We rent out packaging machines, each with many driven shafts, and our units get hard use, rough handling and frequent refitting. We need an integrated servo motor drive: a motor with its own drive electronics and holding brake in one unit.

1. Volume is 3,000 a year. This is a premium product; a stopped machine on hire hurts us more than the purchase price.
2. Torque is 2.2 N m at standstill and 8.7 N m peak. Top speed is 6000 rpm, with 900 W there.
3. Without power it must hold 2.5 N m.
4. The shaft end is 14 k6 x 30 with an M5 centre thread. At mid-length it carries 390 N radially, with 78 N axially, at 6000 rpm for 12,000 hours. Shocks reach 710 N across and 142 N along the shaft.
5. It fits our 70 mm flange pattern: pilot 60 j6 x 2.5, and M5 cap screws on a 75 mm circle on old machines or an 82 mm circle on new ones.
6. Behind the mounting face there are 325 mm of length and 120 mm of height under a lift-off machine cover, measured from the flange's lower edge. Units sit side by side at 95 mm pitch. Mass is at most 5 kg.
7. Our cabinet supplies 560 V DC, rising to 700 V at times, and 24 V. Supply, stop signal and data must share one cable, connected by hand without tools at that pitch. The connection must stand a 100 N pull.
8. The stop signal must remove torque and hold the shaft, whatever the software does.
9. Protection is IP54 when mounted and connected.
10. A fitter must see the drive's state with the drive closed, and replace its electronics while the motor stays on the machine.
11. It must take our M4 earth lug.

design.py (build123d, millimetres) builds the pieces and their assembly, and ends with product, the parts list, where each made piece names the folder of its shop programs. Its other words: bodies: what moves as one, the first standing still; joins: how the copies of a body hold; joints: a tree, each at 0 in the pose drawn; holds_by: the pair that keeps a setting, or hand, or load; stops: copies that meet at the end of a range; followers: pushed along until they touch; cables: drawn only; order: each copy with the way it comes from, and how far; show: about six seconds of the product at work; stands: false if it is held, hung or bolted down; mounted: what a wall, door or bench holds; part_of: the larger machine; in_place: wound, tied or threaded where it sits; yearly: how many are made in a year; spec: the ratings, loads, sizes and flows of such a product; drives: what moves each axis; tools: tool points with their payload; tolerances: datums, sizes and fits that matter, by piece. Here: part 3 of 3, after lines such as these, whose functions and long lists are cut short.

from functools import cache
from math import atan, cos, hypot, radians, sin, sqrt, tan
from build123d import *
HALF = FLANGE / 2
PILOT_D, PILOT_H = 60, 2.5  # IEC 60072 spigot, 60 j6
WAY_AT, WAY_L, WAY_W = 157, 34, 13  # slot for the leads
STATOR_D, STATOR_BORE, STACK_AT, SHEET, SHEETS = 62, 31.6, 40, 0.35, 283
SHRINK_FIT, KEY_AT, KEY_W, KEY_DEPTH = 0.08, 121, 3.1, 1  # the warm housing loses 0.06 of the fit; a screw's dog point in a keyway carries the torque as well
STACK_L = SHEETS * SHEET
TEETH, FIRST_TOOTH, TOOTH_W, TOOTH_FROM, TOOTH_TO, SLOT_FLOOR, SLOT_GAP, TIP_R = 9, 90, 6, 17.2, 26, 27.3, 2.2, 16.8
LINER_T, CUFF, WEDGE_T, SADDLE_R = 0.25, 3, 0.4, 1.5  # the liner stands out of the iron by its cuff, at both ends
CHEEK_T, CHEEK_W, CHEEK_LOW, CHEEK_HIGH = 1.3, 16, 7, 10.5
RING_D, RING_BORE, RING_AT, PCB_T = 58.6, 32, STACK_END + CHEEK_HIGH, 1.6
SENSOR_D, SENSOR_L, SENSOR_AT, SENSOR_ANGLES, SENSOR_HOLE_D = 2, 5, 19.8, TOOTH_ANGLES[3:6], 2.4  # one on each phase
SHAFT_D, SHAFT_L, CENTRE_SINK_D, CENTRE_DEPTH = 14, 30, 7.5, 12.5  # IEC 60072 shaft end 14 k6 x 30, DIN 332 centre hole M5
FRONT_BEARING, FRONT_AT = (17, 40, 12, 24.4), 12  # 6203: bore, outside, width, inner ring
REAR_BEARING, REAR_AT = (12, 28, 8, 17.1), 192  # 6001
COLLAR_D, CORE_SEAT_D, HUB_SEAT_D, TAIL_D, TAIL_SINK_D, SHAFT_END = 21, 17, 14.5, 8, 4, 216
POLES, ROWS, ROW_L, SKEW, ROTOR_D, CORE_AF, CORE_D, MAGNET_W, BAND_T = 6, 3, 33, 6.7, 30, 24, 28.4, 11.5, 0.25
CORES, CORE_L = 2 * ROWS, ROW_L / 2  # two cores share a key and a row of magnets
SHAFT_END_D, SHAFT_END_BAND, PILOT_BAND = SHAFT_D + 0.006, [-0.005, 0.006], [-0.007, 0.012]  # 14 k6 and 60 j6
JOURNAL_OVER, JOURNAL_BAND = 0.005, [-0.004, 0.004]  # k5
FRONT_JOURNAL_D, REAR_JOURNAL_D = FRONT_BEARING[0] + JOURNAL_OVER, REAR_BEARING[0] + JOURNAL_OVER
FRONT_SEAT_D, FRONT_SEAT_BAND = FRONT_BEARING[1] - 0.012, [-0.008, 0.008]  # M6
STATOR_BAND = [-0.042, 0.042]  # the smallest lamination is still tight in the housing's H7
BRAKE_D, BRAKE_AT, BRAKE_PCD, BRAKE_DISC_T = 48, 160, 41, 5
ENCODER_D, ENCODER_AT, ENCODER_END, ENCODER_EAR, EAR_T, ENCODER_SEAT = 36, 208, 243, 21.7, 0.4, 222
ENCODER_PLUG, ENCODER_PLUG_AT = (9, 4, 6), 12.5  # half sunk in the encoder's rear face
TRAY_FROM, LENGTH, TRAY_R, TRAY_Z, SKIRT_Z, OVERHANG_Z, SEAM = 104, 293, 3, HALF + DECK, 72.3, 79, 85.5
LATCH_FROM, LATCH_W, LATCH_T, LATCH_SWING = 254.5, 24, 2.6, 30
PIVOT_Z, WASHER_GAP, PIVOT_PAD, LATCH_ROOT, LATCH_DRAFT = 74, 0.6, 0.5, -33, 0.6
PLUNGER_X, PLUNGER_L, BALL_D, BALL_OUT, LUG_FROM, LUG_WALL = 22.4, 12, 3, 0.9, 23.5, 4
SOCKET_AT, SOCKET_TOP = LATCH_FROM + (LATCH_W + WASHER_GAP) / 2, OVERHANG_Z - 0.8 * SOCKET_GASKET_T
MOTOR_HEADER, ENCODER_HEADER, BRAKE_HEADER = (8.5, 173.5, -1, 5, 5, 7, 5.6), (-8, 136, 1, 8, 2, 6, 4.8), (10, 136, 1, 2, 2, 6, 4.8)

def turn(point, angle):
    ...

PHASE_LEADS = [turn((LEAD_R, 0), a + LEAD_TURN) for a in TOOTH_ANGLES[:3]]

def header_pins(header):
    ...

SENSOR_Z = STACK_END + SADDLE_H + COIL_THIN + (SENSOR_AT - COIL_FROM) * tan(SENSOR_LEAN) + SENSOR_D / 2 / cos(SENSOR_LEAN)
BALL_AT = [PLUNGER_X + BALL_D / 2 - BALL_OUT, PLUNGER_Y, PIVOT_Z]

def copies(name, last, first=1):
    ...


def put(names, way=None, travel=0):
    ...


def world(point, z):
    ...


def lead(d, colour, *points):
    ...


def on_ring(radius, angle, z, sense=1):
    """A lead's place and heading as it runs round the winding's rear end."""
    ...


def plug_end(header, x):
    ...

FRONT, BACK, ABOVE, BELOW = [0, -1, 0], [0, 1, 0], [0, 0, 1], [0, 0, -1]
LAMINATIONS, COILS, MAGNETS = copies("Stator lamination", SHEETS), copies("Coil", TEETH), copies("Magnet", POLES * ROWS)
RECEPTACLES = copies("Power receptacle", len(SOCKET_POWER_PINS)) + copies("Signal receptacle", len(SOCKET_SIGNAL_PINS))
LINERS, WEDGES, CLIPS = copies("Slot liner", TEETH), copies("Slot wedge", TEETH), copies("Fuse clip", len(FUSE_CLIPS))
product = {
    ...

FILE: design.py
    "joins": [
        *[[a, b, "glue"] for a, b in zip(LAMINATIONS, LAMINATIONS[1:])],
        *[[name, "Housing-1", "press"] for name in [*LAMINATIONS, *copies("Tray dowel", 2)]],
        *[[name, LAMINATIONS[0], "glue"] for name in copies("Tooth insulator", TEETH)],
        *[[name, LAMINATIONS[-1], "glue"] for name in copies("Tooth insulator", 2 * TEETH, TEETH + 1)],
        *[[name, liner, "glue"] for name, liner in zip(COILS + WEDGES, 2 * LINERS)],
        *[[name, cap, "glue"] for name, cap in zip(2 * COILS, copies("Tooth insulator", 2 * TEETH))],
        *[[name, "Phase ring-1", "solder"] for name in COILS],
        *[[name, coil, "glue"] for name, coil in zip(copies("Thermistor", 3), COILS[3:])],
        ["Lead guard-1", "Phase ring-1", "glue"],
        *[[name, "Shaft-1", "glue"] for name in [*copies("Balance ring", 2), *copies("Rotor core", CORES)]],
        # Pin holes (H7 for m6) are drawn size on size
        *[[name, "Shaft-1", "press"] for name in ["Brake hub-1", "Front bearing inner ring-1", "Rear bearing inner ring-1"]],
        *[[name, f"Rotor core-{2 * (k // POLES) + half}", "glue"] for k, name in enumerate(MAGNETS) for half in (1, 2)],
        *[["Magnet band-1", name, "glue"] for name in MAGNETS],
        ["Front bearing outer ring-1", "Front flange-1", "press"],
        *[[name, "Hybrid socket-1", "press"] for name in copies("Latch pin", 2)],
        ["Insulating sheet-1", "Tray-1", "glue"],
        *[[name + "-1", "Power board-1", "solder"] for name in ("Power module", "Link capacitor", "Motor header", "Encoder header", "Brake header", "Stacking header")],
        *[[name, "Power board-1", "solder"] for name in RECEPTACLES + CLIPS],
        *[[name, f"Bus fuse-{k // 2 + 1}", "clamp"] for k, name in enumerate(CLIPS)],
        ["Stacking socket-1", "Control board-1", "solder"],
        ["Encoder rear plug-1", "Encoder body-1", "press"],
        *[[name + " plug-1", name + " header-1", "snap"] for name in ("Motor", "Encoder", "Brake")],
        ["Rating label-1", "Housing-1", "glue"],
        ["Earth sticker-1", "Front flange-1", "glue"],
    ],
    "joints": [
        {"name": "shaft", "type": "hinge", "on": "frame", "moves": "rotor", "at": [0, FRONT_AT + FRONT_BEARING[2] / 2, HALF], "axis": BACK},
        {"name": "latch", "type": "hinge", "on": "frame", "moves": "latch", "at": [0, SOCKET_AT, PIVOT_Z], "axis": FRONT, "range": [0, LATCH_SWING],
         "holds_by": ["Latch spring-1", "Latch-1"]},
        {"name": "detent", "type": "slide", "on": "frame", "moves": "ball", "at": BALL_AT, "axis": [1, 0, 0], "range": [0, BALL_OUT]},
    ],
    "followers": [{"joint": "detent", "between": ["Plunger ball-1", "Latch-1"], "toward": -1}],
    "stops": [{"joint": "latch", "at": LATCH_SWING, "between": ["Latch-1", "Tray-1"]}],
    # Hot, 0.77 N m per ampere: 2.2 N m at standstill with 2.9 A, and 8.7 N m at the peak with 12 A; the module trips at a crest of 23 A
    "drives": [{"joint": "shaft", "by": ["Coil-1", "Magnet-1"], "rated": 2.2, "peak": 8.7, "speed": 36000, "brake": True}],
    "tools": [{"on": "Shaft-1", "at": [0, -SHAFT_L / 2, HALF], "payload_kg": 40}],
    # Rails, all from the machine's shared supply through the hybrid socket, whose pins plug into the power board:
    #   DC bus 560 V (250 to 700), 2 A running, 12 A peak in the phases: a fuse in each pole, link capacitor, power module. It is measured, and trips the module at 760 V
    #   24 V, 0.5 A: fuse, brake switch, isolated 15 V gate supply, 8 V for the encoder, and 3.3 V over the stacking header for the control board
    #   Enable 24 V, 20 mA, from the stop circuit: it feeds the gates' optocouplers and one of the brake's two switches, so the stop button cuts the drive and closes the brake
    # Motor: power module, current sensors, motor header, three leads of 0.75 mm2, phase ring, coils in star
    # Brake, 24 V 0.33 A: two low-side switches in series with an 18 V clamp, brake header, two leads; its voltage is read back, and it closes without power
    # Thermistors, three in series at bus potential: two leads, motor header, the small processor that also reads bus voltage and module temperature, optocoupler, control board
    # Encoder, 8 V 60 mA: two screened four-core leads (supply and data; sine and cosine) with a plug at each end, encoder header, stacking header, amplifiers and RS-485 port of the control board
    # Earth: socket pin, the power board's rear screws, tray, housing, flange, earth stud; the lid through its lock washers
    "cables": [
        *[lead(1.8, colour, (world(p, RING_AT + PCB_T), BACK), ((-p[0] * 0.8 + x * 0.2, WAY_AT - 0.5, HALF + p[1] + 7.5), (x + p[0], 0, 25)), ((x, WAY_AT, 70), ABOVE),
               ((x, WAY_AT, 81), ABOVE), (plug_end(MOTOR_HEADER, x), BACK))
          for colour, p, (x, _) in zip(("white", "black", "red"), PHASE_LEADS, header_pins(MOTOR_HEADER))],
        *[lead(1.9, "grey", (world((-dx, ENCODER_PLUG_AT + ENCODER_PLUG[1] / 2), ENCODER_END + 1.8), ABOVE), ((dx, 238, 57.5), FRONT), ((dx, 212, 57.5), FRONT), ((dx, 194, 62), FRONT),
               ((dx - 8, WAY_AT + 10, 60.8), FRONT), ((dx - 8, WAY_AT, 70.8), ABOVE), ((dx - 8, WAY_AT, 78.4), ABOVE), ((dx - 8, WAY_AT - 9, 87.4), FRONT), (plug_end(ENCODER_HEADER, dx - 8), FRONT))
          for dx in (-1.1, 1.1)],
        *[lead(1.2, colour, ((x + 1, BRAKE_AT, 53), FRONT), ((x + 1, WAY_AT - 2, 58), ABOVE), ((x + 1, WAY_AT - 2, 82), ABOVE), ((x, WAY_AT - 7.5, 87.4), FRONT), (plug_end(BRAKE_HEADER, x), FRONT))
          for colour, (x, _) in zip(("blue", "brown"), header_pins(BRAKE_HEADER))],
        *[lead(0.8, "yellow", on_ring(SENSOR_AT, a + 7, SENSOR_Z), on_ring(SENSOR_AT, b - 7, SENSOR_Z)) for a, b in zip(SENSOR_ANGLES, SENSOR_ANGLES[1:])],
        *[lead(0.8, "yellow", *start, (world(turn((SENSOR_AT + dx, 0), SENSOR_ANGLES[0]), RING_AT + 3), BACK), ((21 + dx, WAY_AT, 35), ABOVE), ((18 + dx, WAY_AT + 1, 52), (-1, 0, 2)),
               ((13 + dx, WAY_AT + 1, 64), ABOVE), ((13 + dx, WAY_AT + 1, 83), ABOVE), (plug_end(MOTOR_HEADER, x), BACK))
          for dx, start, (x, _) in zip((0.5, -0.5), ([(world(turn((SENSOR_AT + 0.5, 0), SENSOR_ANGLES[0]), SENSOR_Z + SENSOR_D / 2), BACK)],
                                                     [on_ring(SENSOR_AT - 1.4, a, SENSOR_Z + 0.6, -1) for a in (*SENSOR_ANGLES[:0:-1], SENSOR_ANGLES[0] + 15)]), header_pins(MOTOR_HEADER)[:2:-1])],
    ],
    "order": [
        {"group": "stator", "steps": [
            put(LAMINATIONS[0]), *[put(name, BACK, 2) for name in LAMINATIONS[1:]],
            put(LINERS, BACK, STACK_L + 2 * CUFF),
            put(copies("Tooth insulator", TEETH), FRONT, 6), put(copies("Tooth insulator", 2 * TEETH, TEETH + 1), BACK, 6),
            {"put": COILS, "in_place": "wound"}, put(WEDGES, BACK, STACK_L + 2 * CHEEK_HIGH), put(copies("Thermistor", 3), BACK, 10), put("Phase ring-1", BACK, 6), put("Lead guard-1", BACK, 4)]},
        {"group": "rotor", "steps": [
            put("Shaft-1"), put("Balance ring-1", BACK, 185), put(copies("Rotor key", ROWS), ABOVE, 6), *[put(name, BACK, 185) for name in [*copies("Rotor core", CORES), "Balance ring-2"]],
            *[put(name, [-cos(radians(a)), 0, sin(radians(a))], 8) for name, a in zip(MAGNETS, [k * SKEW + p * 360 / POLES for k in range(ROWS) for p in range(POLES)])],
            {"put": ["Magnet band-1"], "in_place": "wound"}, put("Brake hub-1", BACK, 60)]},
        {"group": "front end", "steps": [
            put("Front flange-1"), put(["Front bearing inner ring-1", "Front bearing outer ring-1"], FRONT, 30), put("Bearing shim-1", FRONT, 18),
            put("Bore circlip-1", FRONT, 16), put("Flange O-ring-1", BACK, 8), put("@rotor", BACK, 60), put("Shaft circlip-1", FRONT, 45)]},
        {"group": "rear end", "steps": [
            put("Rear carrier-1"), put(["Brake body-1", "Brake disc-1"], FRONT, 10), put(copies("Brake screw", 3), BACK, 70), put("Carrier O-ring-1", FRONT, 72)]},
        {"group": "socket", "steps": [
            put("Hybrid socket-1"), put("Latch spring-1", FRONT, 5), put("Latch-1", [-1, 0, 0], 56), put("Latch pin-1", FRONT, 10), put("Latch pin-2", BACK, 10),
            put(["Latch plunger-1", "Plunger ball-1"], [1, 0, 0], 12), put("Socket gasket-1", ABOVE, 12)]},
        {"group": "tray", "steps": [put("Tray-1"), put("@socket", BELOW, 16), put(copies("Socket screw", 2), ABOVE, 14), put("Insulating sheet-1", ABOVE, 12)]},
        {"group": "power stage", "steps": [
            put("Power board-1"), put("Power module-1", BELOW, 6), put(["Motor header-1", "Encoder header-1", "Brake header-1", "Stacking header-1", "Link capacitor-1", *RECEPTACLES, *CLIPS], ABOVE, 5),
            put(copies("Bus fuse", 2), ABOVE, 8)]},
        {"group": "controller", "steps": [put("Control board-1"), put("Stacking socket-1", BELOW, 5)]},
        {"group": "lid", "steps": [put("Lid-1"), put("Window seal-1", ABOVE, 5), put("Window-1", ABOVE, 10), put("Window screw seal-1", ABOVE, 5), put("Window screw-1", ABOVE, 10)]},
        put("Housing-1"), put("@stator", FRONT, 142), put("Stator key screw-1", ABOVE, 10), put("@front end", FRONT, 200), put(copies("Flange screw", 4), FRONT, 36),
        put("@rear end", BACK, 78), put(copies("Carrier screw", 2), BACK, 28),
        # The rear bearing is pressed on by its inner ring, against the front end of the shaft
        put(["Rear bearing inner ring-1", "Rear bearing outer ring-1"], BACK, 62), *[put(name, BACK, 54) for name in ("Wave spring-1", "Rear shim-1", "Rear circlip-1")],
        put(["Encoder body-1", "Encoder hub-1"], BACK, 48), put("Encoder centre screw-1", BACK, 44), put(copies("Encoder plate screw", 2), BACK, 52),
        put("Encoder rear plug-1", BACK, 12), put("Cover O-ring-1", BACK, 5), put("Rear cover-1", BACK, 5), put(copies("Tie screw", 4), BACK, 32),
        put(copies("Tray dowel", 2), ABOVE, 8), put("Deck O-ring-1", ABOVE, 6), put("@tray", ABOVE, 20), put(copies("Tray screw", 6), ABOVE, 22),
        put("Lead grommet-1", ABOVE, 24), put("@power stage", ABOVE, 12), put(["Module screw-1", "Module spacer-1"], ABOVE, 14), put([*copies("Spacer", 3), *copies("Board screw", 2)], ABOVE, 10),
        put("Motor plug-1", FRONT, 8), put(["Encoder plug-1", "Brake plug-1"], BACK, 5),
        put("@controller", ABOVE, 8), put(copies("Board screw", 6, 3), ABOVE, 8),
        put("Lid gasket-1", ABOVE, 16), put("@lid", ABOVE, 18), put(copies("Lid lock washer", 6), ABOVE, 14),
        put([f"Lid {where} screw-{k}" for where in ("nose", "middle", "rear") for k in (1, 2)], ABOVE, 26),
        *[put(name, ABOVE, 22) for name in ("Earth stud-1", "Earth washer-1", "Earth nut-1", "Earth washer-2", "Earth spring washer-1", "Earth nut-2")],
        put("Rating label-1", [-1, 0, 0], 8), put("Earth sticker-1", ABOVE, 8),
    ],
    "show": [{"move": {"latch": LATCH_SWING}, "seconds": 0.6}, {"light": True, "seconds": 0.4}, {"move": {"shaft": 90}, "seconds": 0.5}, {"move": {"shaft": 180}, "seconds": 0.5},
             {"move": {"shaft": 1080}, "seconds": 2, "steady": True}, {"move": {"shaft": 0}, "seconds": 1.6}, {"move": {"latch": 0}, "seconds": 0.6}],

    "tolerances": {
        "Shaft": {"datums": [[0, -(COLLAR_D + FRONT_BEARING[0]) / 4, FRONT_AT + FRONT_BEARING[2]], [FRONT_JOURNAL_D / 2, 0, FRONT_AT + FRONT_BEARING[2] / 2]],
                  "features": [{"at": [SHAFT_END_D / 2, 0, -SHAFT_L / 2], "size": SHAFT_END_BAND},
                               {"at": [FRONT_JOURNAL_D / 2, 0, FRONT_AT + FRONT_BEARING[2] / 2], "size": JOURNAL_BAND},
                               {"at": [REAR_JOURNAL_D / 2, 0, REAR_AT + REAR_BEARING[2] / 2], "size": JOURNAL_BAND}]},
        "Front flange": {"features": [{"at": [PILOT_D / 2, 0, -PILOT_H / 2], "size": PILOT_BAND},
                                      {"at": [FRONT_SEAT_D / 2, 0, FRONT_AT + FRONT_BEARING[2] / 2], "size": FRONT_SEAT_BAND}]},
        "Stator lamination": {"features": [{"at": [0, -(STATOR_D + SHRINK_FIT) / 2, SHEET / 2], "size": STATOR_BAND}]},
    },
    "stands": False, "mounted": ["Front flange-1"], "part_of": "packaging machine",
    "spec": {
        "size": [None, LENGTH + SHAFT_L, 107], "grams": 4500,
        "mates": [["Front flange-1", "PCD 82"], ["Shaft-1", "M5"]], "volts": 560, "watts": 900, "ip": 54,
        "loads": [{"on": "Shaft-1", "newtons": 710, "way": BELOW, "at": [0, -SHAFT_L / 2, HALF]}, {"on": "Shaft-1", "newtons": 142, "way": BACK, "at": [0, -SHAFT_L, HALF]},
                  {"joint": "shaft", "newton_metres": 8.7}, {"joint": "latch", "newtons": 100}],
    },
}
